**Background**

Car owners who wax their own cars want the even finish of a machine without trailing a mains lead over the paint. We need a cordless 10-inch random orbital polisher, held in both hands, that spreads wax and buffs it off. It is a low-priced product for car-accessory shops, so cost matters a great deal. We plan 60,000 a year.

**Goals**

- Take ordinary 10-inch bonnets, which need a 254 mm pad.
- Run at 2,000 orbits a minute or less for spreading, and at 2,700 or more for buffing under normal hand pressure.
- Polish for at least 20 minutes on a charge.
- Keep the rotating shake below 20 N at top speed, with the pad bare or under a 40 g bonnet.
- Let the owner change a worn pad with a screwdriver.
- Let the battery come off for charging with a push of no more than 20 N.

**Constraints**

- Mass with battery: 2.6 kg at most.
- Height standing on its pad: 230 mm at most, so that it does not tip when pushed.
- Grips: no more than 38 mm through where the hand closes.
- At least 25 mm between the paint and any hard part of the orbiting head, and as much soft pad around its edge.
- Loads: 100 N leaned on the tool, also when it is tipped onto one side of the pad; a 100 N backward tug on the battery.
- Use in garages and driveways at 0 to 40 °C, with wax, dust and splashes but no rain.
- Safety to IEC 62841; battery transport to UN 38.3.

We have a moulding and assembly plant with a toolroom. Regular suppliers cover presswork, castings, forgings, powder metal, turned parts, extrusions, springs, rubber, foam, plating, electronics, cells and motors.

# The design

**What a 10-inch pad asks for**

The pad sets the scale. If a 254 mm disc simply spun at 3,000 rpm, its rim would move at 0.127 × 314 = 40 m/s and burn the wax. On a small orbit every point moves slowly. I take a 4 mm throw, an 8 mm circle, which gives 0.004 × 314 = 1.3 m/s. With 50 N of pressure and a friction coefficient of about 0.5, the paint takes roughly 30 W. A motor that draws 95 W leaves room for its losses, its fan and a sticky patch.

The heavy load case is the tipped tool. The foam's rim folds back, so the 100 N enters the backing plate about 85 mm from its centre, and up to 89 mm from the motor shaft. That is 8.9 N m on everything between plate and handles.

**Motor upright, battery behind**

A small motor at 15,000 rpm would be lighter, but it needs a 5:1 gear stage with its own bearings and grease. A slow brushed motor drives the orbit directly. It weighs 820 g, which the mass limit allows.

It is wound for 4,500 rpm at no load on 18 V. A winding for 3,050 would sag by 550 to about 2,500 at the rated 0.25 N m, short of the 2,700 for buffing. That sag depends on the copper and not on the number of turns, so a nearly empty pack at 15 V still gives 4,500 × 15 / 18 − 550 = 3,200 rpm. The main board holds the pad at 3,000. The shaft then takes 0.25 × 314 = 79 W and the motor's winding about 15 W, so I count on 95 W, with fan, brushes and iron still to be measured.

Five 2 Ah cells in series give 18 V and 36 Wh, or 36 / 95 = 23 minutes. Four would give 18 minutes, too few. The pack is 47 mm thick. On the roof it would stand over motor terminals that end 178.5 mm above the paint. With 8.4 mm for its dock, that makes 234 mm before any room for wires, so it misses the height limit. I stand the pack upright at the rear and accept a slightly tail-heavy tool.

The housing splits level, through the handles. A left-right split would cut the motor's seat in two. With the level split, the lower shell carries motor, dock and boards, and the hood closes over them with eight screws. Three 5 × 18 screws hold the motor's lugs on a 36 mm radius. The tipping moment puts about 2 × 8.9 / (3 × 0.036) = 165 N on the worst one. Each handle is a loop joined to the body at both ends, with about 48 mm for the knuckles at its middle.

**The eccentric and its shake**

One sintered steel block does three jobs: it screws to the shaft, carries the pad's bearing 4 mm off centre, and balances the pad. The bearing is a sealed 6905, 25 × 42 × 9 mm. Inside its 25 mm journal runs the shaft's M10 thread, which leaves 12.5 − 4 − 5 = 3.5 mm of wall on the thin side, and about 2 mm in the spanner's hexagon below it. A 6 mm throw would leave 1.5 and 0.3 mm and need half as much balance weight again.

The block tightens to 15 N m against the shaft's 15 mm shoulder, about 15 / (0.2 × 0.010) = 7.5 kN. That joint opens near 23 N m. Motor torque tightens the right-hand thread.

Nothing drives the plate's spin. Bearing drag turns it and the paint brakes it, which makes the path random.

About 332 g orbits with a bare pad and 372 g with a bonnet, so 1,330 to 1,490 g mm. The block's fan-shaped weight gives about 1,410, between the two. The 80 g mm left over is 8 N at 3,000 rpm. With foam 10% off its density and the speed 10% high, it reaches about 14 N.

The weight sits above the pad's centre of mass, so a rocking couple remains, about 3 N m at 3,000 rpm with a bare pad. A second weight below would cancel it, but only the pad's 45 mm hole has room there, and at so small a radius it would be heavy. The couple stays open, and I run the weight just 1.5 mm above the bearing retainer to keep it small.

The backing plate is 188 mm across, in PA6-GF30. Its moulded pocket is 41.9 mm wide for a press fit, but moulding scatter and moisture can ease that fit. The ring therefore stands 0.3 mm proud, and a steel retainer with four countersunk screws clamps it. Below, a zinc cap clamps the inner ring with two M3 screws reached through the pad's hole. A ring wall on the plate overlaps the skirt by 6 mm to keep fingers and splashes out, and two openings drain it.

**Pack, dock and controls**

Rails on the pack slide down behind lips on a two-part dock in the housing's rear wall. Three blades enter sprung sockets: plus, minus and a temperature line. A sprung hook drops into the dock at the end of travel.

The rocker switch sits in the right handle and the speed wheel in the left. The wheel turns a potentiometer that sets 1,500 to 3,000 rpm. The main board pulses the motor, reads its speed from the voltage it generates in the gaps, and holds it. That takes about 30% duty at the low end on a full pack and 95% at the top on an empty one. Unheld, a full pack would run the pad a sixth faster and shake it a third harder. Each board is trimmed on the finished tool, and I allow 10% for its error. A thumb could break the potentiometer's own stops, so a lug on the wheel meets the housing 5° before each of them.

**Tools that 60,000 a year will pay for**

Moulding suits nearly all the plastic. Housings and skirt are ABS, drafted 1° along an upright pull, with walls mostly of 2.2 to 2.5 mm. Dock, plate and wheel are PA6-GF30 for stiffness. Pack shells and cell carrier are PC-ABS V0, and the contact block is a V0 nylon moulded round its blades, since these parts lie next to cells or live metal. The latch is acetal, so that it slides, the grip covers are TPE and the gauge's keypad is silicone.

The balance block is pressed and sintered, which asks for straight sides; its journal is then ground. The cap is die-cast. Retainer, blades, cell links and sockets are stamped from strip. The pad is sliced from a cored foam log and glued on. The cell pad and insulating rings are die-cut, and the latch's spring is coiled from steel wire. The boards are FR4. Motor, bearing, switch, potentiometer, cells, thermistors and screws are bought.

**Putting it together**

The dock halves close round the contact block. The motor goes into the lower shell from below, then dock and boards drop in from above. The hood, with its switch, closes over them, and the grip covers snap on. The skirt follows, then the balance block, turned with a 21 mm spanner against a hex key in the shaft. Plate, bearing, retainer and pad come as one unit that slides onto the journal, and the cap holds it. The pack is built separately and slid on.

**Against the brief**

- Pad: met, 254 mm.
- Speed: met by calculation; to be tested under load. The board holds 1,500 rpm for spreading and 3,000 for buffing, and an error of 10% still leaves 1,650 at most and 2,700 at least.
- Run time: met by calculation at 50 N of pressure; to be tested. With 8% off for cells and wires, 20 minutes allow 99 W, and the paint takes only 25 N × 4 mm = 0.1 N m, or 31 W. At the rated 0.25 it isn't shown: the sum gives about 21 minutes, but without cold cells or the losses still to be measured.
- Shake: met by calculation at about 14 N of the 20 allowed, but only with 50 kg/m³ foam. At 150 kg/m³ the weight would be a third short. The rocking couple equals about 14 N up and down at each grip. The handles' vibration has to be worked out and measured, and too much of it calls for the second weight.
- Pad change: missed until the shaft can be locked, then to be tested. A screwdriver is the only tool, but nothing locks the shaft while the cap's screws are turned. The tool needs a sprung pin that the owner presses to catch the balance block, and that clears it when let go; it costs a few small parts, and its place has to be worked out. The spare includes plate and bearing, which makes it dearer.
- Battery release: about 13 N by estimate; to be tested.
- Mass: met, 2.2 kg against 2.6.
- Height: met, 207 mm against 230.
- Grip: met, 32 mm over the ribs against 38.
- Soft margin: met with the foam at rest. It reaches 33 mm beyond the plate, and the lowest hard point, the cap's screw heads, sits 30 mm above the paint. Under 100 N, above all when tipped, it is open: the heads have 5 mm to spare and the plate's edge 14. How far the foam sinks has to be worked out and tested, and may call for a firmer grade of the same density.
- Leaning load: the shaft joint isn't sure to stay closed. It sees 8.9 N m, a couple of up to 6 and 3 from friction at the paint, so 18 against 23, but a preload set by torque can fall 30% short, which leaves 16. A higher torque that the block's thin walls can bear has to be worked out. Plate, housings, the screws along the way and the bearings' life are to be tested.
- Backward tug: by hand calculation the dock's cheek sees under 40 MPa, and the pack's wall up to 46, with the whole load on 10 mm of one lip. PC-ABS yields near 55 MPa, less when warm, and the rail's root is a sharp corner. It needs a fillet, then a test.
- Splashes, heat and both standards: to be tested. Only the bearing and the pack's gauge windows are sealed, and the hood's vents are open. If the main board's transistor fails closed, a full pack can drive the unloaded pad at about 5,250 rpm until the owner switches off, and the safety test has to cover that. The shake then reaches about 24 N, so the board needs a second cut-off.
- Cost: not costed; to be worked out before release.

One small nuisance remains: the pack gauge's flush key needs a fingertip or a nail.

**Open points**

The model that follows doesn't have these yet, and they hold up its release:

- shaft lock for the pad change
- higher tightening torque for the shaft joint
- fillet at the root of the pack's rails
- second cut-off on the main board

design.py (build123d, millimetres) builds the pieces and their assembly, and ends with product, the parts list, where each made piece names the folder of its shop programs. Its other words: bodies: what moves as one, the first standing still; joins: how the copies of a body hold; joints: a tree, each at 0 in the pose drawn; after: joints that move first; holds_by: the pair that keeps a setting, or hand, or load; stops: copies that meet at the end of a range; springs: their two ends; cables: drawn only; order: each copy with the way it comes from, and how far; show: about six seconds of the product at work; comes_out: pulls right out; yearly: how many are made in a year; spec: the ratings, loads, sizes and flows of such a product; aside: pushed off its place meanwhile. Part 1 of 2:

FILE: design.py
"""Cordless 10-inch random orbital polisher with its slide-on 18 V pack. The nose points to +x; the motor stands on the z axis."""

from functools import cache
from math import cos, radians, sin

from build123d import *


DRAFT, RIB_DRAFT = 1, 0.5
WALL, RIB, PLAY, GUIDE_PLAY, BOARD = 2.5, 1.4, 0.2, 0.15, 1.6
UP, DOWN = 1, -1
CUT, TRIM = Mode.SUBTRACT, Mode.INTERSECT

# Pad and drive; heights from the floor
PAD_D, PAD_H = 254, 39
PAD_HOLE, FOAM_DENSITY = 45, 50  # polyurethane, in kg/m3
PLATE_D, PLATE_T, PLATE_RIBS, PLATE_ANGLE = 188, 3, 8, 16
RING_R, RING_H, DRAIN_ANGLE = 68.5, 18, 67.5
BEARING_BORE, BEARING_D, BEARING_W = 25, 42, 9  # 6905 bearing
JOURNAL_D, POCKET_D, LEAD_IN = BEARING_BORE - 0.01, BEARING_D - 0.1, 0.5  # 25 g6, so that the pad slides off, and a press fit in nylon
RING_NIP = 0.3  # the outer ring stands proud of its pocket, and the retainer clamps it
INNER_LAND, OUTER_LAND = 29.5, 38  # shoulders that touch one ring each
THROW, CRANK_ANGLE = 4, -45  # 8 mm orbit
WEIGHT_R, WEIGHT_T, WEIGHT_ANGLE = 46, 5, 100  # balances bearing, cap, plate, pad and a light bonnet
BLOCK_H, HEX_AF, HEX_H, HEX_ROUND = 18.5, 21, 6, 3  # ends in a hexagon for a 21 mm spanner
RETAINER_D, RETAINER_T, RETAINER_PCD, RETAINER_LUG, RETAINER_HOLE, COUNTERSINK = 52, 3, 54, 14, 4.5, 8
CAP_T, CAP_GAP, CAP_THREAD, CAP_SCREWS = 3, 0.3, 7, [(0, 7.5), (0, -7.5)]
MOTOR_D, MOTOR_H, TERMINAL_Y = 60, 94, 20
LUG_R, LUG_W, LUG_T, LUG_BOSS_H = 36, 10.4, 6, 13
SLEEVE_D, SLEEVE_T, SLEEVE_H = MOTOR_D + 2 * PLAY, 2, 25
SHAFT_D, PILOT_D, PILOT_L, PILOT_BORE = 15, 12, 7, 9  # the shaft's pilot sits in the block at 12 H7/g6
SHAFT_THREAD, SHAFT_PITCH, SHAFT_THREAD_L, SHAFT_KEY = 10, 1.25, 16, 5  # M10 x 1.25, with a socket for a 5 mm hex key
BEARING_Z = PAD_H + PLATE_T
SKIRT_Z, SEAM_Z = 51, 125

# Skirt; heights from its rim
SKIRT_H, SKIRT_WALL, COLLAR_H = 26.5, 2.2, 3
DRUM = (81.5, 17, 62, 24.5)  # radius and height of the rim, then of the crown
LOBE = (84.5, 19.5, 69, SKIRT_H)
LOBE_WAIST, LOBE_SWEEP, ARROW_R = 56, 400, 74
SKIRT_SCREWS, SKIRT_BOSS_H = [(x, y) for x in (37, -37) for y in (20, -20)], 11

# Housings; the left half is given, heights from the seam
OVERRUN, LIP_W, LIP_H = 12, 1.1, 1.5
SEAM_DIP, DIP_PLAN = [(-57, 3), (-48, -11), (47, -11), (64, 3)], [(70, 20), (70, 40), (-50, 81), (-70, 81), (0, 20)]
FLOOR = SKIRT_Z + SKIRT_H - SEAM_Z
SHAFT_SHOULDER = BEARING_Z + BLOCK_H - SEAM_Z - FLOOR
SHAFT_TIP = SHAFT_SHOULDER - PILOT_L - SHAFT_THREAD_L
TAIL, HORN, KNUCKLE = (-57, 28.5), (-101, 75.5), (109.5, 54)
PLAN = [(110, 20.5), (0, 46.5), (-37, 60), (-66, 91), (-90, 86), (-96.6, 70.8), TAIL]
HANDLE_PLAN = [(79, 8), KNUCKLE, (76, 130), (-57, 130), HORN, TAIL]
ARM_PLAN = [(90, 8), (118, 52), (89, 76), (66, 91), (80.5, 54), (52, 15)]
NECK_PLAN = [(50.5, 27), (0, 45), (-50.5, 27)]
NOSE_X, NOSE_R, NOSE_DROP = 100, 180, 6
RIDGE, ROOF_FRONT, ROOF_REAR, ROOF_CROWN = (0, 82), (110, 30), (-110, 37), 3.8
KEEL = [(110, -9), (50, -37), (-110, -37)]
SHOULDER_Y, FLANK_ANGLE, FLANK_BLEND = 45, 17, 8
FLANK = {UP: [(-18, 88.5), (0, 59), (21, 11.5), (55, 20), (72, 14), (72, 90)], DOWN: [(-2, -39), (38, -11.5), (70, -11.5), (70, -39)]}
FACET = {UP: [(-8, 47, 61, 34), (100, 22, 39, 12)], DOWN: [(-8, 47.5, -38, -28), (100, 22.5, -13.5, -28)]}  # x, y, z, lean
HANDLE_CENTRE, HANDLE_R, HANDLE_W, HOOP_END = (-2, -36.5), 144.5, 27, 58
HANDLE_H = {UP: 19, DOWN: 12}
HANDLE_ROUND = {UP: 12.5, DOWN: 11.5}
HANDLE_CHAMFER, HANDLE_BLEND, ARM_DROP, ARM_ROOT = {UP: 4, DOWN: 2.5}, 2.5, 0.4, (63, 91)
TROUGH, TROUGH_W, LABEL = [(-43.5, 63), (0, 77.5), (42, 63.5), (84.5, 43.8)], 28, (26, 64, -13.3, 13.3)
ROOF_VENT, ROOF_VENT_PITCH = (30, 3.8), 8.5
SCOOP_VENTS, SCOOP_VENT_Z, SCOOP_WALL = (-50, -42, -34), 31, 1.8
LOUVRE, LOUVRES = (2.5, 30), (60, 66, 72, 78, 84)
SIDE_VENTS, SIDE_VENT_Z = [(12.5 + 9.5 * i, 36.7 - 1.4 * i) for i in range(3)], 22
SCOOP = {27: [(-55.5, 7.3), (-31, 7.3), (-17, 20), (-61, 20)], 53: [(-54.5, 3.2), (-13, 3.2), (5.5, 20), (-62, 20)]}
CONTROL, CONTROL_ANGLE = (88.5, 71), 23
BAY_Z, SWITCH_Z, ROCKER_SWING = 14, 11.5, 24
SWITCH_BEZEL, SWITCH_BODY, SWITCH_HOLE = (15, 21), (12.8, 19), (13, 19.8)  # a 21 x 15 rocker switch and its opening in a panel of 2 to 3 mm
SWITCH_EYES = [(0, 3.5, -13), (0, -3.5, -13)]  # of its solder lugs
WHEEL_D, WHEEL_W, WHEEL_FLUTES = 24, 6, 36
WHEEL_STUB, ROTOR_HEX = 4, 2  # the hexagon in the rotor of a PT-10 size potentiometer
POT_H, POT_X, POT_T, ROTOR_D, POT_TURN = 7, -8.8, 4.8, 3.5, 270
WHEEL_TURN, STOP_LUG_R, STUB_SADDLE = POT_TURN - 10, 6.6, (1.6, 7)  # the wheel's lug meets the saddle before the potentiometer reaches its own stops
WHEEL_Z = LIP_H + POT_H
MAIN_BOARD, MAIN_RIBS = (36, 72, -25, 25), (42, 60)
SPEED_BOARD, SPEED_RIBS = (-11.4, -3.8, -19, 9.5), (-16.5, 7.5)
CASE_SCREWS = [(x, side * y) for x, y in ((86, 41), (49, 97), (-49, 98.5), (-52, 42)) for side in (1, -1)]
CASE_SCREW_Z = LIP_H - 3

# Grips; angles and radii about the handle's centre
GRIP_T, GRIP_START, GRIP_END, GRIP_RIB_PITCH, GRIP_RIB_H, GRIP_CORNER = 1.8, -29.5, 34.5, 1.6, 0.6, 3.5
GRIP_EDGE = {UP: [(147, GRIP_START), (147, -24), (142.5, -22), (142.5, 22), (149.5, 24), (149.5, GRIP_END)], DOWN: [(148.5, GRIP_START), (148.5, GRIP_END)]}
WINDOW_PITCH, WINDOW = 32, [(5.5, -7.5), (7.9, -5), (8, 0), (7.7, 11), (5, 13.5)]
GRIP_TABS, TAB_W, TAB_T, BARB = (-68, -16, 16, 74), 6, 3.4, 0.9
GRIP_TOES = [(143, 15.6, (-16.2, -5.5, 7, 18)), (150, 13.6, (-26, 25, 32)), (149, -7.8, (-27, -22, -7, -4, 5.5, 8.5, 24, 32))]  # radius, height of the wall's inside, angles
TOE_W, TOE_L, TOE_H = 2, 3.5, 3

# Pack and dock, drawn lying on the pack's back about its middle cell: x across, y up the tool, z toward the nose
PACK_AT = (-94.5, 0, 138)
PACK_W, PACK_L, PACK_R, PACK_WALL = 76, 116, 12, 2.2
BACK, SHOULDER, DECK = -12.5, 21.5, 34.5
SEAM_TOP, SEAM_FOOT = 7, -4.5
PACK_SEAM = [(90, SEAM_TOP), (4, SEAM_TOP), (-11, SEAM_FOOT), (-90, SEAM_FOOT)]
PANEL_W, PANEL_Y, SLOPE = 46, 59.3, [(39, DECK), (59.3, 24)]
STOP_Y, RAIL_Y, RAIL_W, RAIL_T, NECK_W = 12.5, -50, 51.4, 3.5, 43
RAMP_L, RAMP_W, RAMP_H = 4, 2.5, 1.5  # lead-ins on the rails, the neck and the dock's mouth
GAUGE_W, GAUGE_LIGHTS, GAUGE_BUTTON, GAUGE_Z = 32, (-12, -7, -2), 10, 5
GAUGE_WINDOWS = [*[(x, 3.4, 3.5) for x in GAUGE_LIGHTS], (GAUGE_BUTTON, 5.4, 5.2)]  # place, width, and depth from the seam
KEY_D, KEY_Z = 3.2, SEAM_TOP - GAUGE_WINDOWS[-1][2] / 2
SCALLOP_PITCH, PACK_RIBS, PACK_RIB_Y, PACK_RIB_PITCH = 14, 11, 28.6, 3.6
LATCH_W, LATCH_WALL, LATCH_Y, BUTTON_Y = 30, 1.8, 22, 43
LATCH_FACE, LATCH_TOP = DECK - PACK_WALL, PANEL_Y - PACK_WALL - 0.5
LATCH_SLOPE = [(38, LATCH_FACE), (BUTTON_Y + 0.4, 29.7), (BUTTON_Y + 1.3, LATCH_FACE - 0.4), (LATCH_TOP + 1, 25), (LATCH_TOP + 1, 40), (38, 40)]
HOOK_W, HOOK_Y, HOOK_H, LATCH_TRAVEL = 20, 32, 3, 4
TONGUE_W, GUIDE_Y = 20, LATCH_TOP - LATCH_WALL - 0.3
CELLS, CELL_D, CELL_L, CELL_BED, CELL_PITCH = 5, 18.4, 65, 18.7, 19  # 18650 cells
CELL_CAP, INSULATOR_BORE, INSULATOR_T = 8, 10, 0.3
SADDLE_X, SADDLE_L, CELL_STOP = 20, CELLS * CELL_PITCH - 1, 2.4
CELL_PAD, CELL_PAD_T = (36, 90), 1.6
CARRIER_Z, CARRIER_T, PROTECTION_Z, GAUGE_Y, GAUGE_RIB_X = 11.5, 1.7, 15, 51.6, 16
KEYPAD_Z, KEYPAD_T, KEYPAD_FEET, TACT_H = PANEL_Y - WALL - GAUGE_Y, 0.8, (-14.5, -4.5, 5.5, 14.5), 2  # over a KMR2 tact switch on its solder
PLUG_H, KEY_WEB, KEY_GAP = 2, 0.5, 0.3
LINK_W, LINK_T, LINK_TAB = 8, 0.3, 4
LINKS = [(-1, -1.5), (1, -0.5), (-1, 0.5), (1, 1.5)]  # side, and place in cell pitches
END_LINKS = [(1, -2), (-1, 2)]  # minus and plus
THERMISTORS, BEAD_D, LEAD_PITCH = [(7, 0), (-7, -2 * CELL_PITCH)], 3.3, 2.54  # each lies on a cell
SPRING_D, SPRING_WIRE, SPRING_Y = 6.2, 0.7, 35
SPRING_Z, SPRING_L = CARRIER_Z + CARRIER_T, 17
PACK_SCREWS = [(x, y) for x in (26, -26) for y in (51.2, -51.2)]
PACK_BOSS, PACK_SCREW_Z = 6.2, BACK + 3
DOCK_FACE, DOCK_GROOVE, DOCK_W, DOCK_NECK, DOCK_Y = 34.9, (37.9, 40.9), 56.6, 40, (-44, 36)
DOCK_WEDGE = 0.33  # the groove narrows by this toward its foot
DOCK_SCREW = (-12, 43.8)
DOCK_BOSS = {"left": (6.6, 3.2, 10, 2.5), "right": (9.8, 6.2, 3, 3.4)}  # outside, well, length and diameter of the hole
BLADES, BLADE_Y, BLADE_T = {"plus": -10, "sense": 0, "minus": 10}, -30, 0.8
BLADE = [(4.5, -9), (6, -7), (6, 4.5), (2.4, 4.5), (2.4, 13)]  # ends in a 4.8 x 0.8 quick-connect tab to IEC 61210
BLADE_HOLES, BLADE_HOLE = [(0, 2.3), (0, 9.8)], 1.4
BLOCK_W, BLOCK_L, BLOCK_T = 28, 18, DOCK_GROOVE[1] - DOCK_FACE - 0.45
SOCKET_T, SOCKET_BEND, SOCKET_W, SOCKET_L, SOCKET_H, SOCKET_Y = 0.6, 1.2, 5, 7, 15, -12
SOCKET_PIN, PIN_Y, PIN_L, LEAF_H, POCKET_Z = 3, -4.5, BOARD + 1, 5, 25
LEAF = [(SOCKET_W / 2, 0), (SOCKET_W / 2, -8.5), (0.35, -18), (1.9, -21)]  # the middle of the strip, from the socket's back to its mouth
LINK_SLOT, SOCKET_SLOT = (LINK_TAB + 0.6, 0.7), (SOCKET_PIN + 0.6, 0.9)

# Wire pads, each on its own board
MAIN_PADS = {"plus": (63.5, -17), "to switch": (58, -17), "from switch": (54, -17), "motor+": (40, -17), "motor-": (40, -4),
             "minus": (44.5, 19), "sense": (39.5, 19), "top": (69, 10), "wiper": (69, 13.6), "foot": (69, 17.2)}
SPEED_PADS = {"top": (-7.6, -13.6), "wiper": (-7.6, -10.6), "foot": (-7.6, -7.6)}
PROTECTION_PADS = {"plus": (-22, 39), "minus": (22, 39)}
GAUGE_PADS = {"plus": (-16.5, -9), "minus": (16.5, -9)}

# Places
HOUSING = Pos(0, 0, SEAM_Z)
FLANK_FRAME = Location((0, SHOULDER_Y), FLANK_ANGLE)
WHEEL_FRAME = Location(CONTROL, CONTROL_ANGLE)
SWITCH_FRAME = Location((CONTROL[0], -CONTROL[1]), -CONTROL_ANGLE)
HANDLE_PLANE, HANDLE_AXIS = Plane(HANDLE_CENTRE, (0, 1, 0), (1, 0, 0)), Axis(HANDLE_CENTRE, (0, 0, 1))
MOTOR = HOUSING * Pos(0, 0, FLOOR)
CRANK = Location((0, 0, BEARING_Z), CRANK_ANGLE)
JOURNAL = CRANK * Pos(THROW, 0)
PLATE = JOURNAL * Location((0, 0, -PLATE_T), PLATE_ANGLE - CRANK_ANGLE)
PACK = Pos(PACK_AT) * Plane.YZ.location
SWITCH = HOUSING * SWITCH_FRAME * Pos(0, 0, SWITCH_Z)
POT = HOUSING * WHEEL_FRAME * Pos(0, 0, WHEEL_Z)
MAIN = HOUSING * Pos(0, 0, LIP_H - BOARD)
SPEED = MAIN * WHEEL_FRAME
CONTACTS = PACK * Pos(0, BLADE_Y, DOCK_FACE)
PROTECTION = PACK * Pos(0, 0, PROTECTION_Z)
GAUGE = PACK * Pos(0, GAUGE_Y) * Rot(-90, 0, 0)
RETAINER = PLATE * Pos(0, 0, PLATE_T + BEARING_W)
ON_EDGE = Plane.YZ.location * Pos(0, 0, -LINK_T / 2)
CELL_PLACES = [PACK * Pos(0, CELL_PITCH * i) * Rot(0, 180 * i - 90, 0) * Pos(0, 0, -CELL_L / 2) for i in range(-2, 3)]
BLADE_PLACES = [Pos(x - BLADE_T / 2, 0) * Plane.YZ.location for x in BLADES.values()]


class Drafted(BasePartObject):
    """An outline extruded from start to end along the plane's normal. Its sides lean in by angle, or out if that is negative."""

    def __init__(self, outline, start, end, angle=DRAFT, plane=Plane.XY, mode=Mode.ADD):
        base = plane.offset(start)
        pull = base if end > start else base.reverse()
        solid = Solid.extrude(base * outline, plane.z_dir * (end - start))
        sides = solid.faces() - solid.faces().filter_by(pull)
        super().__init__(solid.draft(sides, pull, angle) if angle else solid, mode=mode)


def polygon(points, inset=0, radius=0):
    with BuildSketch() as sketch:
        Polygon(*points)
        if inset:
            offset(amount=-inset, kind=Kind.INTERSECTION)
        if radius > 0:
            fillet(sketch.vertices(), radius)
    return sketch.face()


def rect(x0, x1, y0, y1, inset=0, radius=0):
    return polygon([(x0, y0), (x1, y0), (x1, y1), (x0, y1)], inset, radius)


def band(width, y0, y1, inset=0, radius=0):
    return rect(-width / 2, width / 2, y0, y1, inset, radius)


def oblong(width, length, inset=0, radius=0):
    return band(width, -length / 2, length / 2, inset, radius)


def disc(d):
    return Face(Wire.make_circle(d / 2))


def hexagon(across_flats, radius=0):
    return polygon([Vector(across_flats / 2 / cos(radians(30)), 0).rotate(Axis.Z, 60 * i) for i in range(6)], radius=radius)


def about_x(points):
    return points + [(x, -y) for x, y in reversed(points) if y]


def about_y(points):
    return points + [(-x, y) for x, y in reversed(points) if x]


def on_handle(r, angle):
    return HANDLE_CENTRE[0] + r * sin(radians(angle)), HANDLE_CENTRE[1] + r * cos(radians(angle))


# Housings

@cache
def body_room(side):
    """The inside of the hood (UP) or of the tub under it (DOWN). The outside lies one wall further out, which blends its facets."""
    with BuildPart() as room:
        Drafted(polygon(about_x(PLAN), WALL / cos(radians(DRAFT))), -side * OVERRUN, side * 85)
        with BuildSketch(Plane.XZ):
            with BuildLine():
                if side == UP:
                    Polyline(ROOF_FRONT, (110, -20), (-110, -20), ROOF_REAR, RIDGE)
                    SagittaArc(RIDGE, ROOF_FRONT, ROOF_CROWN)
                else:
                    Polyline(*KEEL, (-110, 20), (110, 20), close=True)
            make_face()
            offset(amount=-WALL, kind=Kind.INTERSECTION)
        extrude(amount=100, both=True, mode=TRIM)
        with Locations((NOSE_X - NOSE_R, 0, -side * NOSE_DROP)):
            Sphere(NOSE_R - WALL, rotation=(0, 0, 180), mode=TRIM)
        with BuildSketch(FLANK_FRAME * Plane.YZ.location) as flank:
            Polygon(*FLANK[side])
            fillet(flank.vertices().sort_by_distance((20, 0))[0], FLANK_BLEND)
            offset(amount=WALL, kind=Kind.INTERSECTION)
        extrude(amount=110, both=True, mode=CUT)
        for x, y, z, lean in FACET[side]:
            with BuildSketch(Plane.YZ.offset(x)), Locations(Location((y, z), lean)):
                add(rect(-WALL, 20, -35, 35))
        loft(ruled=True, mode=CUT)
        split(bisect_by=Plane.ZX)
        mirror(about=Plane.XZ)
    return room.part


def oval(inset=0, sunk=0):
    """The handle's section; sunk takes more off the side that the grip covers."""
    inner, outer = HANDLE_R - HANDLE_W / 2 + inset, HANDLE_R + HANDLE_W / 2 - inset - sunk
    top, bottom = (side * (HANDLE_H[side] - inset - sunk / 2) for side in (UP, DOWN))
    with BuildSketch() as sketch:
        Polygon((outer, 0), (outer - 0.3, top), (inner + 0.3, top), (inner, 0), (inner + 0.2, bottom), (outer - 0.2, bottom))
        fillet(sketch.vertices().group_by(Axis.Y)[-1], HANDLE_ROUND[UP] - inset - sunk / 2)
        fillet(sketch.vertices().group_by(Axis.Y)[0], HANDLE_ROUND[DOWN] - inset - sunk / 2)
    return sketch.face()


def hoop(section):
    return Solid.revolve(HANDLE_PLANE * section, 110, HANDLE_AXIS).rotate(HANDLE_AXIS, -55)


def handle_bounds(side, inset, rise):
    with BuildPart() as bounds:
        Drafted(polygon(HANDLE_PLAN, inset / cos(radians(DRAFT)), 7 - inset), -side * OVERRUN, side * (HANDLE_H[side] + rise - inset))
        chamfer(bounds.edges().group_by(Axis.Z, reverse=side == UP)[0], (HANDLE_CHAMFER[side] + rise - inset / 2) / cos(radians(DRAFT)))
        if not inset:
            levels = bounds.edges().group_by(Axis.Z, reverse=side == UP, tol_digits=2)
            fillet(levels[0] + levels[2], HANDLE_BLEND)
    return bounds.part


@cache
def handle(side, inset=0):
    """The left handle with its front arm; with an inset, the room in them."""
    bounds = handle_bounds(side, inset, 0.5)
    with BuildPart() as arm:
        Drafted(polygon(ARM_PLAN, inset, 2), -side * OVERRUN, side * (HANDLE_H[side] - ARM_DROP - inset))
        fillet(arm.edges().group_by(Axis.Z, reverse=side == UP)[0], 1.5)
    if inset:
        return (arm.part + hoop(oval(inset, GRIP_T))) & bounds
    with BuildPart() as part:
        add(hoop(oval()))
        split(bisect_by=Plane.XY, keep=Keep.TOP if side == UP else Keep.BOTTOM)
        for x in (100, -100):  # blend the two flat ends
            end = Plane(bounds.faces().sort_by_distance((x, 110, 0))[0])
            split(bisect_by=end, keep=Keep.BOTTOM)
            fillet(part.faces().filter_by(end).edges().filter_by(GeomType.LINE, reverse=True), HANDLE_BLEND)
        split(bisect_by=Plane.ZX.offset(HOOP_END))
        add(bounds, mode=TRIM)
        add(arm.part & handle_bounds(side, 0, -ARM_DROP))
    return part.part


def grip_plan(side):
    """The sector outside the grip's upper or lower edge."""
    edge = GRIP_EDGE[side]
    corners = [on_handle(*corner) for corner in edge]
    with BuildSketch() as plan:
        with BuildLine():
            for i in range(0, len(edge), 2):
                RadiusArc(corners[i], corners[i + 1], edge[i][0])
                if i:
                    Line(corners[i - 1], corners[i])
            Polyline(corners[-1], on_handle(300, GRIP_END), on_handle(300, GRIP_START), corners[0])
        make_face()
        chamfer([plan.vertices().sort_by_distance(corners[i])[0] for i in (0, -1)], GRIP_CORNER)
    return plan.face()


@cache
def grip_seat():
    """What the left grip takes from the handle: a skin, less the three pads."""
    with BuildPart() as seat:
        for side in (UP, DOWN):
            Drafted(grip_plan(side), 0, side * 22, -DRAFT)
        add(hoop(oval(GRIP_T)), mode=CUT)
        with GridLocations(WINDOW_PITCH, 0, 3, 1):
            Drafted(polygon(about_y(WINDOW)), -90, -130, 0, Plane.XZ, CUT)
    return seat.part

def trough(grow=0):
    """The recess along the roof."""
    with BuildPart() as part:
        for stations in (TROUGH[:2], TROUGH[1:]):
            for x, z in stations:
                with BuildSketch(Plane.YZ.offset(x + grow * x / 60)), Locations((0, z - 1.15 * grow)):
                    Polygon(*about_y([(0, 0.4), (TROUGH_W / 2 + grow / 4, 0), (TROUGH_W / 2 + 12, 7)]))
            loft()
    return part.part


@cache
def scoop(grow=0):
    """The recess in the left flank."""
    with BuildPart() as part:
        for (z, corners), drop in zip(SCOOP.items(), (grow, 0)):
            with BuildSketch(Plane.XY.offset(z - drop)):
                add(polygon(corners, -grow))
        loft(ruled=True)
        fillet(part.edges().group_by(Axis.Z)[0].filter_by(Axis.X, reverse=True), 4 + grow)
    return FLANK_FRAME * part.part


def switch_bay(grow=0):
    with BuildPart() as part:
        Drafted(polygon(about_y([(12, BAY_Z), (17, BAY_Z + 10)]), -grow, 2 + grow), -20, 16, 0, Plane.YZ)
        Drafted(oblong(*SWITCH_BEZEL, -grow - PLAY), SWITCH_Z - grow, BAY_Z, -DRAFT)
    return SWITCH_FRAME * part.part

@cache
def seam_dip():
    """Inside each handle the hood's wall reaches further down."""
    with BuildPart() as part:
        Drafted(polygon(SEAM_DIP), -90, 90, 0, Plane.XZ)
        Drafted(polygon(DIP_PLAN), -OVERRUN, OVERRUN, -3, mode=TRIM)
        Drafted(polygon(about_x(PLAN), WALL + 0.6), -OVERRUN, OVERRUN, mode=CUT)
        mirror(about=Plane.XZ)
    return part.part


def hood_side():
    """All that lies above the seam."""
    return Solid.extrude(oblong(400, 400), (0, 0, 200)) + seam_dip()


def half_body(side):
    with BuildPart() as part:
        add(body_room(side))
        offset(amount=WALL)
        left = handle(side) - grip_seat() - toe_slots()
        add([left, left.mirror(Plane.XZ)])
        split(bisect_by=Plane((0, 0, side * (0.5 - OVERRUN)), z_dir=(0, 0, side)))
        for hand in (1, -1):  # blend the arms into the flanks
            flank = part.faces().sort_by_distance((ARM_ROOT[0] - 8, hand * 33, 0))[0]
            fillet(flank.edges().filter_by_position(Axis.X, *ARM_ROOT).filter_by_position(Axis.Z, -HANDLE_H[DOWN], HANDLE_H[UP]), HANDLE_BLEND)
        add(hood_side(), mode=TRIM if side == UP else CUT)
    return part.part


@cache
def half_room(side):
    left = handle(side, WALL)
    return body_room(side) + [left, left.mirror(Plane.XZ)]


def lip(play=0):
    # The step that aligns the two housings
    with BuildPart() as part:
        with BuildSketch():
            add(half_room(DOWN).intersect(Plane.XY))
            offset(amount=LIP_W + play)
        extrude(amount=LIP_H + play)
        add(seam_dip(), mode=CUT)
    return part.part


def board_ribs(end):
    # Ribs that keep both boards between the housings
    with BuildPart() as part:
        with Locations([(x, side * (MAIN_BOARD[3] + 5)) for x in MAIN_RIBS for side in (1, -1)]):
            Drafted(oblong(RIB, 16), LIP_H, end, -RIB_DRAFT)
        with Locations(WHEEL_FRAME), Locations([(SPEED_BOARD[0], y) for y in SPEED_RIBS]):
            Drafted(oblong(14, RIB), LIP_H, end, -RIB_DRAFT)
    return part.part


@cache
def seam_openings():
    # The window, whose ends close on the dock's neck, and the slots for the grips' tabs
    with BuildPart() as part:
        with Locations((TAIL[0], 0)):
            for y in DOCK_Y:
                Drafted(oblong(9, DOCK_NECK), PACK_AT[2] - SEAM_Z + y, 0, -RIB_DRAFT)
        add([grip_tabs(PLAY / 2), grip_tabs(PLAY / 2).mirror(Plane.XZ)])
    return part.part


@cache
def upper_form():
    with BuildPart() as vents:
        add(scoop())
        with Locations(FLANK_FRAME), Locations([(x, 0) for x in SCOOP_VENTS]):
            Drafted(band(4, 4.2, 12), SCOOP_VENT_Z, 52, -RIB_DRAFT)
        with Locations([Location(at, -10) for at in SIDE_VENTS]):
            Drafted(band(3.6, 0, 12), SIDE_VENT_Z, 75, -RIB_DRAFT)
    with BuildPart() as recess:
        add(trough())
        Drafted(rect(*LABEL), 0, 90, 0, mode=CUT)
        add(trough(-0.6))
    with BuildPart() as form:
        add(half_body(UP))
        add([vents.part, vents.part.mirror(Plane.XZ), recess.part, switch_bay()], mode=CUT)
        with GridLocations(0, ROOF_VENT_PITCH, 1, 3):
            Drafted(oblong(*ROOF_VENT), 66, 85, -DRAFT, mode=CUT)
        with Locations(SWITCH_FRAME):
            Drafted(oblong(*SWITCH_HOLE), SWITCH_Z - 5, SWITCH_Z + 1, -RIB_DRAFT, mode=CUT)
        with Locations(WHEEL_FRAME):
            Drafted(oblong(WHEEL_W + 5.5, WHEEL_D + 2.5, radius=1.5), HANDLE_H[UP] - 2, HANDLE_H[UP] + 0.8, 3)
            Drafted(oblong(WHEEL_W + 1, WHEEL_D - 0.8), WHEEL_Z, 25, -RIB_DRAFT, mode=CUT)
            Drafted(oblong(WHEEL_W + 1, WHEEL_D - 0.8), HANDLE_H[UP] - 0.2, 25, -45, mode=CUT)
    return form.part


def make_upper_housing():
    with BuildPart() as room:
        add(half_room(UP))
        add([trough(WALL), scoop(SCOOP_WALL), scoop(SCOOP_WALL).mirror(Plane.XZ), switch_bay(WALL)], mode=CUT)
        add(board_ribs(80), mode=CUT)
        add(lip(PLAY))
        with BuildPart(mode=CUT), Locations(CASE_SCREWS):
            Drafted(disc(8), LIP_H, 30, -RIB_DRAFT)
            Drafted(disc(3.2), LIP_H, 30, RIB_DRAFT, mode=CUT)
    with BuildPart() as slots:
        with Locations(FLANK_FRAME), Locations([(x, 0) for x in SCOOP_VENTS]):
            Drafted(band(3.7, -2, 5), SCOOP_VENT_Z + PLAY, 47.5, RIB_DRAFT)
        mirror(about=Plane.XZ)
    with BuildPart() as part:
        add(upper_form())
        for hollow in (room, slots, seam_openings()):
            add(hollow, mode=CUT)
    return part.part


@cache
def lower_form():
    with BuildPart() as form:
        add(half_body(DOWN))
        Drafted(polygon(about_x(NECK_PLAN), radius=3), FLOOR, -30, -DRAFT)
        Drafted(disc(SLEEVE_D), FLOOR + SLEEVE_H, FLOOR, -RIB_DRAFT, mode=CUT)
        with Locations(CASE_SCREWS):
            Drafted(disc(8.2), CASE_SCREW_Z, FLOOR, -RIB_DRAFT, mode=CUT)
        with Locations([(x, 0) for x in LOUVRES]):
            Drafted(oblong(*LOUVRE), -16, -36, -DRAFT, mode=CUT)
    return form.part


def make_lower_housing():
    with BuildPart() as room:
        add(half_room(DOWN))
        Drafted(polygon(about_x(NECK_PLAN), WALL, 1), FLOOR + WALL, -28, -DRAFT)
        add(board_ribs(FLOOR), mode=CUT)
        for place, outline in ((Location(), main_outline()), (WHEEL_FRAME, speed_outline())):
            with BuildSketch(place * Pos(0, 0, LIP_H - BOARD)):
                add(outline)
                offset(amount=PLAY)
            extrude(amount=BOARD + 1)
        with Locations(CASE_SCREWS):
            Drafted(disc(12), LIP_H, FLOOR, -RIB_DRAFT, mode=CUT)
            Drafted(disc(4.5), LIP_H, -3, RIB_DRAFT)
        Drafted(disc(SLEEVE_D + 2 * SLEEVE_T), FLOOR + SLEEVE_H, FLOOR, -RIB_DRAFT, mode=CUT)  # a sleeve and ribs stiffen the motor's seat
        with PolarLocations(0, 6):
            Drafted(rect(SLEEVE_D / 2, NECK_PLAN[0][0], -RIB / 2, RIB / 2), FLOOR + LUG_BOSS_H - 1, FLOOR, -RIB_DRAFT, mode=CUT)
        with PolarLocations(LUG_R, 3):
            Drafted(disc(LUG_W), FLOOR + LUG_BOSS_H, FLOOR, -RIB_DRAFT, mode=CUT)
            Drafted(disc(4), FLOOR + LUG_BOSS_H, FLOOR - 1, RIB_DRAFT)
        with Locations(SKIRT_SCREWS):
            Drafted(disc(6.5), FLOOR + SKIRT_BOSS_H, FLOOR, -RIB_DRAFT, mode=CUT)
            Drafted(disc(2.4), FLOOR + SKIRT_BOSS_H, FLOOR - 1, RIB_DRAFT)
    with BuildPart() as part:
        add([lower_form(), lip()])
        add(room, mode=CUT)
        add(seam_openings(), mode=CUT)
        with Locations(WHEEL_FRAME * Pos(WHEEL_W / 2 + 1.3, 0, WHEEL_Z)):  # saddle for the wheel's stub
            Drafted(oblong(*STUB_SADDLE), 0, -18, -RIB_DRAFT)
            Cylinder((WHEEL_STUB + PLAY) / 2, 3, rotation=(0, 90, 0), mode=CUT)
    return part.part


@cache
def grip_tabs(play=0):
    # Barbed tabs that pass through the seam; with play, their slots
    seat = HANDLE_R + HANDLE_W / 2 - GRIP_T
    catch, half = seat - WALL - 0.2, TAB_T / 2 + play
    barb = [(catch - 2, half)] if play else [(catch, half), (catch, half + BARB), (catch - 2.5, half - 0.6)]
    with BuildPart() as part:
        with Locations([(x, 100) for x in GRIP_TABS]):
            Box(TAB_W + 2 * play, 60, 10)
        add(hoop(polygon(about_x([(seat + 0.5, half), *barb]))), mode=TRIM)
    return part.part


def toe_places():
    """Each has its y outward and its z toward the nearer edge of the grip."""
    return [Pos(*on_handle(r, angle), z) * Rot(0, 0 if z > 0 else 180, 0) for r, z, angles in GRIP_TOES for angle in angles]


def grip_toes():
    # Fins along both edges pass through the handle's wall, and their toes hook under it
    fin = [(-TOE_L, -TOE_H), (15, -TOE_H), (15, 5), (0, 5), (0, 0), (-TOE_L / 2, 0), (-TOE_L, -1)]
    with BuildPart() as part:
        with Locations(toe_places()):
            Drafted(polygon(fin), -TOE_W / 2, TOE_W / 2, 0, Plane.YZ)
        add(hoop(oval(GRIP_T - 0.5)), mode=TRIM)
    return part.part


@cache
def toe_slots():
    with BuildPart() as part, Locations(toe_places()):
        Drafted(band(TOE_W + PLAY, 0, 15), -TOE_H - PLAY, 6, -DRAFT)
    return part.part


@cache
def make_left_grip():
    rib = Solid.revolve(HANDLE_PLANE * oval(-GRIP_RIB_H), GRIP_RIB_PITCH / 2, HANDLE_AXIS)
    count = round((GRIP_END - GRIP_START) / GRIP_RIB_PITCH)
    with BuildPart() as part:
        add(hoop(oval()))
        add([rib.rotate(HANDLE_AXIS, -GRIP_START - GRIP_RIB_PITCH * (i + 0.75)) for i in range(count)])
        add(grip_seat(), mode=TRIM)
        add([grip_tabs(), grip_toes()])
    return part.part


def make_right_grip():
    return make_left_grip().mirror(Plane.XZ)


# Skirt, drive and pad

def dish(rim_r, rim_h, crown_r, crown_h, inset):
    with BuildPart() as part:
        with BuildSketch(Plane.XZ) as profile:
            add(polygon(about_y([(rim_r + 0.1, -5), (rim_r - 0.3, rim_h), (crown_r, crown_h)]), inset))
            fillet(profile.vertices().group_by(Axis.Y)[1], 3 - inset)
            split(bisect_by=Plane.YZ)
        revolve()
    return part.part


def skirt_body(inset=0):
    """A round drum with a raised, three-lobed star."""
    with BuildPart() as part:
        add(dish(*LOBE, inset), rotation=(0, 0, 180))
        with PolarLocations(LOBE_WAIST + LOBE_SWEEP, 3, 60):
            Drafted(disc(2 * (LOBE_SWEEP + inset)), SKIRT_H + 1, -6, 1.5, mode=CUT)
        fillet(part.edges(Select.NEW).filter_by_position(Axis.Z, 0, SKIRT_H + 1), 0.5 if inset else 1.5)
        add(dish(*DRUM, inset))
    return part.part


@cache
def skirt_form():
    rim_r, rim_h, crown_r, crown_h = LOBE
    slope = (crown_h - rim_h) / (rim_r - crown_r)
    with BuildPart() as form:
        add(skirt_body())
        split(bisect_by=Plane.XY)
        Drafted(polygon(about_x(NECK_PLAN), -2.5, 2), SKIRT_H, SKIRT_H + COLLAR_H)
        Drafted(polygon(about_x(NECK_PLAN), -PLAY, 3), SKIRT_H, SKIRT_H + COLLAR_H, -DRAFT, mode=CUT)
        with BuildSketch(Plane((ARROW_R, 0, crown_h - slope * (ARROW_R - crown_r)), (0, -1, 0), (slope, 0, 1))):
            Polygon(*about_x([(11, 0), (5, 3.3), (5, 1.5), (-10.5, 1.8), (-8.5, 0)]))  # direction arrow
        extrude(amount=0.8, both=True, mode=CUT)
    return form.part


def make_skirt():
    with BuildPart() as part:
        add(skirt_form())
        add(skirt_body(SKIRT_WALL), mode=CUT)
        with BuildSketch(Plane.XY.offset(SKIRT_H)):  # room for the motor's bracket
            add(motor_bracket())
            offset(amount=0.8)
            with Locations(SKIRT_SCREWS):
                Circle(3.4 / 2)
        extrude(amount=-5, mode=CUT)
    return part.part


def weight_outline():
    with BuildSketch() as sketch:
        Circle(WEIGHT_R)
        half = radians(WEIGHT_ANGLE / 2)
        Polygon(*about_x([(THROW, 8), (-WEIGHT_R * cos(half), WEIGHT_R * sin(half)), (-2 * WEIGHT_R, WEIGHT_R)]), mode=TRIM)
        with Locations((THROW, 0)):
            Circle(INNER_LAND / 2)
        fillet(sketch.vertices().filter_by_position(Axis.X, -WEIGHT_R + 1, THROW), 3)
    return sketch.face()


def make_balance_block():
    # Its origin lies on the motor's axis, level with the bearing's underside
    with BuildPart() as part:
        with BuildSketch(Plane.XY.offset(BLOCK_H)):
            add(weight_outline())
        extrude(amount=-WEIGHT_T)
        with Locations((THROW, 0)):
            Drafted(disc(INNER_LAND), BEARING_W, BLOCK_H, 0)
            Drafted(disc(JOURNAL_D), 0, BEARING_W, 0)
            chamfer(part.edges().group_by(Axis.Z)[0], LEAD_IN)
            Drafted(hexagon(HEX_AF, HEX_ROUND), -HEX_H, 0, 0)
        Cylinder(SHAFT_THREAD / 2, 50, mode=CUT)  # right-handed, so the motor's torque tightens it
        with Locations((0, 0, BLOCK_H)):
            CounterSinkHole(PILOT_D / 2, (PILOT_D + LEAD_IN) / 2, PILOT_BORE, 90)
        with Locations((0, 0, BLOCK_H - PILOT_BORE)):
            CounterSinkHole(SHAFT_THREAD / 2, PILOT_D / 2, 1, 118)
        with Locations((THROW, 0, -HEX_H)), Locations(CAP_SCREWS):
            Drafted(disc(2.5), 0, CAP_THREAD + 2, 0, mode=CUT)
            Drafted(disc(3), 0, CAP_THREAD, 0, mode=CUT)  # M3
    return part.part


def cap_form():
    with BuildPart() as form:
        Drafted(disc(INNER_LAND), 0, -HEX_H - CAP_GAP - CAP_T)
        fillet(form.edges().group_by(Axis.Z)[0], 1.5)
    return form.part


def make_securing_cap():  # a cup over the hexagon; its rim clamps the inner ring, and two screws free the pad
    with BuildPart() as part:
        add(cap_form())
        Drafted(disc(BEARING_BORE + 0.3), 0, -HEX_H - CAP_GAP, 4, mode=CUT)
        fillet(part.edges(Select.LAST).group_by(Axis.Z)[0], 0.5)
        with Locations(CAP_SCREWS):
            Drafted(disc(3.3), -HEX_H - CAP_GAP - CAP_T, 0, -4, mode=CUT)
    return part.part


def retainer_outline():
    with BuildSketch() as sketch:
        Circle(RETAINER_D / 2)
        with PolarLocations(RETAINER_PCD / 2, 4):
            Circle(RETAINER_LUG / 2)
        fillet(sketch.vertices().sort_by_distance((0, 0))[:8], 3)
    return sketch.face()


def make_bearing_retainer():  # keeps the outer ring in the plate
    with BuildPart() as part:
        extrude(retainer_outline(), RETAINER_T)
        Hole(OUTER_LAND / 2)
        with Locations((0, 0, RETAINER_T)), PolarLocations(RETAINER_PCD / 2, 4):
            CounterSinkHole(RETAINER_HOLE / 2, COUNTERSINK / 2, counter_sink_angle=90)
    return part.part


@cache
def plate_form():
    hub_top = PLATE_T + BEARING_W - RING_NIP
    with BuildPart() as form:
        Drafted(disc(2 * RING_R), PLATE_T, RING_H)
        Drafted(disc(2 * (RING_R - WALL)), PLATE_T, RING_H, -DRAFT, mode=CUT)
        Drafted(disc(PLATE_D), 0, PLATE_T)
        fillet(form.edges().sort_by(SortBy.LENGTH)[-2], 2.5)
        with PolarLocations(0, PLATE_RIBS):
            Drafted(rect(RING_R - 1, PLATE_D / 2 - 2.7, -2.8, 2.8), PLATE_T, PLATE_T + 0.5)
            Drafted(rect(BEARING_D / 2 + 1, RING_R - 1, -1, 1), PLATE_T, PLATE_T + 5)
        Drafted(disc(BEARING_D + 6), PLATE_T, hub_top)
        with PolarLocations(RETAINER_PCD / 2, 4):
            Drafted(disc(9), PLATE_T, hub_top)
            Drafted(disc(3.3), hub_top, 1.5, RIB_DRAFT, mode=CUT)
        Drafted(disc(POCKET_D), PLATE_T, hub_top, 0, mode=CUT)
        Drafted(disc(POCKET_D), hub_top - 2 * LEAD_IN, hub_top, -20, mode=CUT)
        Drafted(disc(OUTER_LAND), 0, PLATE_T, 0, mode=CUT)
    return form.part


def make_backing_plate():
    with BuildPart() as part:
        add(plate_form())
        with PolarLocations(RING_R - WALL / 2, 2, DRAIN_ANGLE):
            Drafted(oblong(WALL + 1.4, 8.5), 0, PLATE_T + 4, 3, mode=CUT)
    return part.part


def make_foam_pad():
    with BuildPart() as part:
        with BuildSketch():
            Circle(PAD_D / 2)
            Circle(PAD_HOLE / 2, mode=CUT)
        extrude(amount=PAD_H)
    return part.part


# Speed control

def stop_lug():
    """A wedge whose flanks lie on the saddle's sides at the two ends of the wheel's travel."""
    half = radians(WHEEL_TURN / 2)
    with BuildSketch() as sketch:
        Circle(STOP_LUG_R)
        with Locations((-STUB_SADDLE[1] / 2 / sin(half), 0)):
            Polygon(*about_x([(0, 0), (STOP_LUG_R * cos(half), STOP_LUG_R * sin(half))]), mode=TRIM)
        fillet(sketch.vertices(), 0.3)
    return sketch.face()


def make_speed_wheel():
    with BuildPart() as part:
        with BuildSketch():
            Circle(WHEEL_D / 2)
            with PolarLocations(WHEEL_D / 2 + 0.2, WHEEL_FLUTES, 180 / WHEEL_FLUTES):
                Circle(0.6, mode=CUT)
        extrude(amount=WHEEL_W / 2, both=True)
        for side in (UP, DOWN):
            Drafted(disc(WHEEL_D - 5), side * WHEEL_W / 2, side, mode=CUT)
        Drafted(disc(WHEEL_STUB), -WHEEL_W / 2 - 0.5, WHEEL_W / 2 + 2.5, 0)
        Drafted(hexagon(ROTOR_HEX), 0, POT_X + 1, 0)
        Drafted(stop_lug(), 0, WHEEL_W / 2 + 2)
        Drafted(rect(2 - WHEEL_D / 2, 0, -1, 1), 0, WHEEL_W / 2)  # a spoke backs the lug
    return part.part


def main_outline():
    with BuildSketch() as sketch:
        add(rect(*MAIN_BOARD, radius=1))
        with Locations([(MAIN_RIBS[0], y) for y in MAIN_BOARD[2:]]):
            RectangleRounded(2, 3, 0.5, mode=CUT)
    return sketch.face()


def speed_outline():
    with BuildSketch() as sketch:
        add(rect(*SPEED_BOARD, radius=0.5))
        with Locations([(SPEED_BOARD[1], y) for y in SPEED_RIBS]):
            RectangleRounded(4, 2, 0.5, mode=CUT)
    return sketch.face()


def make_main_board():
    with BuildPart() as part:
        extrude(main_outline(), BOARD)
    return part.part


def make_speed_board():
    with BuildPart() as part:
        extrude(speed_outline(), BOARD)
    return part.part


# Dock

def dock_frame():
    """The outside of a half: face plate with its rail cheek, neck and flange. The housings' leaning walls wedge in the groove: on the plate at the seam, on the flange at both ends."""
    (bottom, top), (front, back) = DOCK_Y, DOCK_GROOVE
    lip_z = DECK - 2 * RAIL_T
    plate = [(bottom - 4, front), (top + 3, front), (top + 3, DOCK_FACE + RAMP_H), (top, DOCK_FACE), (STOP_Y, DOCK_FACE), (STOP_Y, lip_z), (bottom - 4, lip_z)]
    with BuildPart() as part:
        Drafted(polygon(plate), 0, DOCK_W / 2, RIB_DRAFT, Plane.YZ)
        Drafted(rect(bottom, top, front - 1, back + 1), 0, DOCK_NECK / 2, RIB_DRAFT, Plane.YZ)
        Drafted(polygon([(bottom, back - DOCK_WEDGE), (top, back), (top, back + 2.4), (bottom, back + 2.4)]), 0, DOCK_NECK / 2 + 4, RIB_DRAFT, Plane.YZ)
    return part.part


def with_dock_boss(frame, hand):
    boss, well, depth, _ = DOCK_BOSS[hand]
    with BuildPart() as part:
        add(frame)
        with Locations((0, *DOCK_SCREW)):
            Drafted(disc(boss), 0, DOCK_NECK / 2, RIB_DRAFT, Plane.YZ)
            Drafted(band(1.8, DOCK_FACE + 1 - DOCK_SCREW[1], 0), DOCK_NECK / 2, 0, RIB_DRAFT, Plane.YZ)
            Drafted(disc(well), depth, DOCK_W / 2, -RIB_DRAFT, Plane.YZ, CUT)
    return part.part

def dock_half(hand):
    (bottom, top), (front, back) = DOCK_Y, DOCK_GROOVE
    lip_z = DECK - RAIL_T - 0.3
    mouth = [(STOP_Y - RAMP_L, lip_z), (STOP_Y + RAMP_L, lip_z - 2 * RAMP_H), (STOP_Y + RAMP_L, DOCK_FACE)]
    pockets = [
        (polygon([(bottom - 9, DOCK_FACE), (bottom - 9, lip_z), *mouth]), RAIL_W / 2 + GUIDE_PLAY),  # rail slot
        (rect(bottom - 9, STOP_Y + 1, SHOULDER, DECK - 1), NECK_W / 2 + 0.3),  # gap between the lips
        (rect(bottom + 2, top - 2, front - PLAY, back), DOCK_NECK / 2 - 2),  # slot for the contact block
        (rect(bottom + 2, top - 2, back - 1, back + 9), BLOCK_W / 2),  # open back
        (rect(BLADE_Y - BLOCK_L / 2, BLADE_Y + BLOCK_L / 2, DECK - 1, back - 1, -0.1), BLOCK_W / 2),  # window for the blades
        (rect(LATCH_Y, HOOK_Y + 0.3, DECK - 1, back - 1), HOOK_W / 2 + 0.5),  # recess for the latch
    ]
    with BuildPart() as part:
        add(dock_frame())
        for outline, depth in pockets:
            Drafted(outline, 0, depth, RIB_DRAFT, Plane.YZ, CUT)
        add(with_dock_boss(part.part, hand), mode=Mode.REPLACE)
        with Locations((0, *DOCK_SCREW)):
            Drafted(disc(DOCK_BOSS[hand][3]), 0, DOCK_NECK / 2, RIB_DRAFT, Plane.YZ, CUT)
    return part.part


def make_left_dock_half():
    return dock_half("left")


def make_right_dock_half():
    return dock_half("right").mirror(Plane.YZ)


@cache
def make_contact_blade():
    with BuildPart() as part:
        with BuildSketch():
            add(polygon(about_y(BLADE), radius=0.5))
            with Locations(BLADE_HOLES):
                Circle(BLADE_HOLE / 2, mode=CUT)
        extrude(amount=BLADE_T)
    return part.part


def block_form():
    step = DOCK_GROOVE[0] - DOCK_FACE
    with BuildPart() as form:
        Drafted(oblong(DOCK_NECK - 4.4, BLOCK_L + 5, radius=1), BLOCK_T, step)
        Drafted(oblong(BLOCK_W, BLOCK_L, PLAY, 0.5), step, 0)
    return form.part


def block_moulding():
    with BuildPart() as part:
        add(block_form())
        with GridLocations(BLADES["minus"], 0, 2, 1):
            Drafted(oblong(5.5, BLOCK_L - 3, radius=1), BLOCK_T, 2, mode=CUT)
    return part.part


def make_contact_block():
    with BuildPart() as part:
        add(block_moulding())
        with Locations(BLADE_PLACES):
            add(make_contact_blade(), mode=CUT)
    return part.part


# Pack

def pack_shell(start, end, panel_end, inset=0):
    with BuildPart() as part:
        Drafted(oblong(PACK_W, PACK_L, inset, PACK_R - inset), start, end, RIB_DRAFT)
        fillet(part.edges().group_by(Axis.Z, reverse=end > start)[0], 2.8 - inset)
        Drafted(band(PANEL_W, 40, PANEL_Y, inset, 1.2), start, panel_end, RIB_DRAFT)
    return part.part


def base_side(rise=0):
    """All that lies behind the pack's stepped seam."""
    with BuildPart() as part:
        Drafted(polygon([(y, z + rise) for y, z in PACK_SEAM] + [(-90, -50), (90, -50)]), -70, 70, 0, Plane.YZ)
    return part.part


def pack_lip(play=0):
    return pack_shell(SEAM_TOP + 2, BACK + 5, 0, WALL - LIP_W - play) & base_side(LIP_H + play)


def cell_beds():
    with BuildPart() as part, Locations((0, 0, (CELL_D - CELL_BED) / 2)), GridLocations(0, CELL_PITCH, 1, CELLS):
        Cylinder(CELL_BED / 2, CELL_L, rotation=(0, 90, 0))
    return part.part


@cache
def base_form():
    with BuildPart() as grip:
        with BuildSketch(Plane.YZ.offset(PACK_W / 2 - 0.7).rotated((0, RIB_DRAFT, 0))):
            Polygon((31.5, BACK), (31.2, 3), (4.5, 3), (-16, BACK))  # the ribbed recess runs out at the back
            with Locations([(PACK_RIB_Y - PACK_RIB_PITCH * i, 0) for i in range(PACK_RIBS)]):
                Polygon(*about_y([(0.8, -7), (1, 4)]), mode=CUT)
        extrude(amount=2, dir=(1, 0, 0))
        mirror(about=Plane.YZ)
    with BuildPart() as form:
        add(pack_shell(SEAM_TOP, BACK, BACK + 4))
        add(grip, mode=CUT)
        with GridLocations(SCALLOP_PITCH, 0, 3, 1):
            Drafted(band(5.5, BACK, BACK + 8, radius=2.5), 1.15 - PANEL_Y, -PANEL_Y - 0.5, -35, Plane.XZ, CUT)
        Drafted(band(GAUGE_W, PANEL_Y - 1, PANEL_Y + 0.3), SEAM_TOP, -1.5, RIB_DRAFT)  # gauge panel
        with Locations(PACK_SCREWS):
            Drafted(disc(PACK_BOSS), PACK_SCREW_Z, BACK, -DRAFT, mode=CUT)
        add(base_side(), mode=TRIM)
    return form.part


def make_pack_base():
    with BuildPart() as room:
        add(pack_shell(SEAM_TOP + 2, BACK + PACK_WALL, -2, WALL))
        with GridLocations(2 * SADDLE_X, 0, 2, 1):
            Drafted(oblong(RIB, SADDLE_L), -5, BACK, -RIB_DRAFT, mode=CUT)
        add(cell_beds())
        with GridLocations(2 * GAUGE_RIB_X, 0, 2, 1):
            Drafted(band(RIB, GAUGE_Y - 4, PANEL_Y), SEAM_TOP, BACK, -RIB_DRAFT, mode=CUT)
            Drafted(band(3, GAUGE_Y, GAUGE_Y + BOARD, -0.15), -2.5, SEAM_TOP + 1, -RIB_DRAFT)
        with Locations(PACK_SCREWS):
            Drafted(disc(10.5), PACK_SCREW_Z + 2, BACK, -RIB_DRAFT, mode=CUT)
    with BuildPart() as part:
        add([base_form(), pack_lip()])
        add(room, mode=CUT)
        with GridLocations(CELL_L + 2 * (LINK_T + 0.3) + CELL_STOP, CELL_PITCH, 2, CELLS):  # end stops for the cells
            Drafted(oblong(CELL_STOP, RIB), 0, BACK + 1, -RIB_DRAFT)
        with Locations(PACK_SCREWS):
            Drafted(disc(PACK_BOSS), SEAM_TOP, PACK_SCREW_Z + 1, -RIB_DRAFT)
            Drafted(disc(3.6), SEAM_TOP, BACK, RIB_DRAFT, mode=CUT)
        for x, width, depth in GAUGE_WINDOWS:  # they open at the seam
            with Locations((x, PANEL_Y)):
                Drafted(oblong(width, 6), SEAM_TOP + 2, SEAM_TOP - depth, mode=CUT)
    return part.part


@cache
def cover_body(inset=0):
    """The shell with its raised deck, wings and latch tower."""
    with BuildPart() as part:
        deck = [(NECK_W / 2 - RAMP_W, RAIL_Y), (NECK_W / 2, RAIL_Y + RAMP_L), (NECK_W / 2, STOP_Y),
                (35, STOP_Y + 0.2), (35, 31.5), (PANEL_W / 2 - 0.6, 38), (PANEL_W / 2 - 0.6, PANEL_Y - 0.3)]
        Drafted(polygon(about_y(deck), inset, 1), SHOULDER - 3, DECK - inset, RIB_DRAFT)
        Drafted(polygon(about_y([(40, 0), (40, 24.5), (22, DECK + 2.5)]), inset), -70, 70, 0, Plane.XZ, TRIM)
        (y0, z0), (y1, z1) = SLOPE
        split(bisect_by=Plane((0, y0, z0), z_dir=(0, z1 - z0, y0 - y1)).offset(inset))
        if not inset:
            fillet(part.faces().filter_by(lambda face: face.normal_at().Z > 0.5).edges(), 0.7)
        add(pack_shell(SEAM_FOOT - 0.5, SHOULDER - inset, SHOULDER - inset, inset))
    return part.part


@cache
def cover_form():
    nose = RAIL_Y + RAMP_L + 0.5
    with BuildPart() as form:
        add(cover_body())
        with BuildPart():  # rails
            Drafted(polygon(about_y([(RAIL_W / 2 - RAMP_W, nose), (RAIL_W / 2, nose + RAMP_L), (RAIL_W / 2, STOP_Y + 2)]), radius=1), DECK - RAIL_T, DECK)
            split(bisect_by=Plane((0, nose + RAMP_L, DECK - RAIL_T), z_dir=(0, RAMP_H, RAMP_L)))
        Drafted(band(GAUGE_W, PANEL_Y - 1, PANEL_Y + 0.3), SEAM_TOP, 10.5, RIB_DRAFT)  # gauge panel
        Drafted(oblong(PACK_W + 0.6, 90), BACK, 16.5, RIB_DRAFT)  # side panels
        with BuildPart(mode=CUT) as opening:
            Drafted(band(LATCH_W + 0.6, BUTTON_Y, 65), 18, DECK + 1, -RIB_DRAFT)
            fillet(opening.edges().group_by(Axis.Z)[0].filter_by(Axis.Y), 1.5)
        with Locations([(x, 0) for x in BLADES.values()]):
            Drafted(band(2, RAIL_Y - 1, BLADE_Y + 7), 25.4, DECK + 1, -DRAFT, mode=CUT)
        add(base_side(), mode=CUT)
    return form.part


def make_pack_cover():
    with BuildPart() as room:
        add(cover_body(PACK_WALL))
        Drafted(band(LATCH_W, LATCH_Y, BUTTON_Y - 3.5, -GUIDE_PLAY - RIB), SHOULDER - 2, DECK, -RIB_DRAFT, mode=CUT)  # latch guide
        Drafted(band(LATCH_W, LATCH_Y, BUTTON_Y, -GUIDE_PLAY), SHOULDER - 3, DECK, RIB_DRAFT)
        with Locations([(x, 0) for x in BLADES.values()]):  # a pocket locates, backs and screens each socket
            Drafted(band(SOCKET_W, RAIL_Y, SOCKET_Y, -SOCKET_T / 2 - 0.1 - RIB), POCKET_Z, DECK, -RIB_DRAFT, mode=CUT)
            Drafted(band(SOCKET_W, RAIL_Y, SOCKET_Y, -SOCKET_T / 2 - 0.1), DECK, POCKET_Z, -DRAFT)
        add(cover_body(PACK_WALL), mode=TRIM)
        Drafted(band(HOOK_W + 1, LATCH_Y, HOOK_Y + GUIDE_PLAY, -GUIDE_PLAY), SHOULDER - 3, DECK + 1, RIB_DRAFT)  # flush with the guide: no edge for the hook to hang on
        with GridLocations(PACK_W - 8, 2 * CELL_PITCH, 2, 2):  # ribs that hold the board down
            Drafted(oblong(7, RIB), PROTECTION_Z + BOARD, DECK, -RIB_DRAFT, mode=CUT)
    with BuildPart() as part:
        add(cover_form())
        add(room, mode=CUT)
        add(pack_lip(0.15), mode=CUT)
        with Locations(PACK_SCREWS):
            Drafted(disc(PACK_BOSS), SEAM_TOP, SHOULDER - 1, -RIB_DRAFT)
            Drafted(disc(2.5), SEAM_TOP, SHOULDER - PACK_WALL, RIB_DRAFT, mode=CUT)
    return part.part
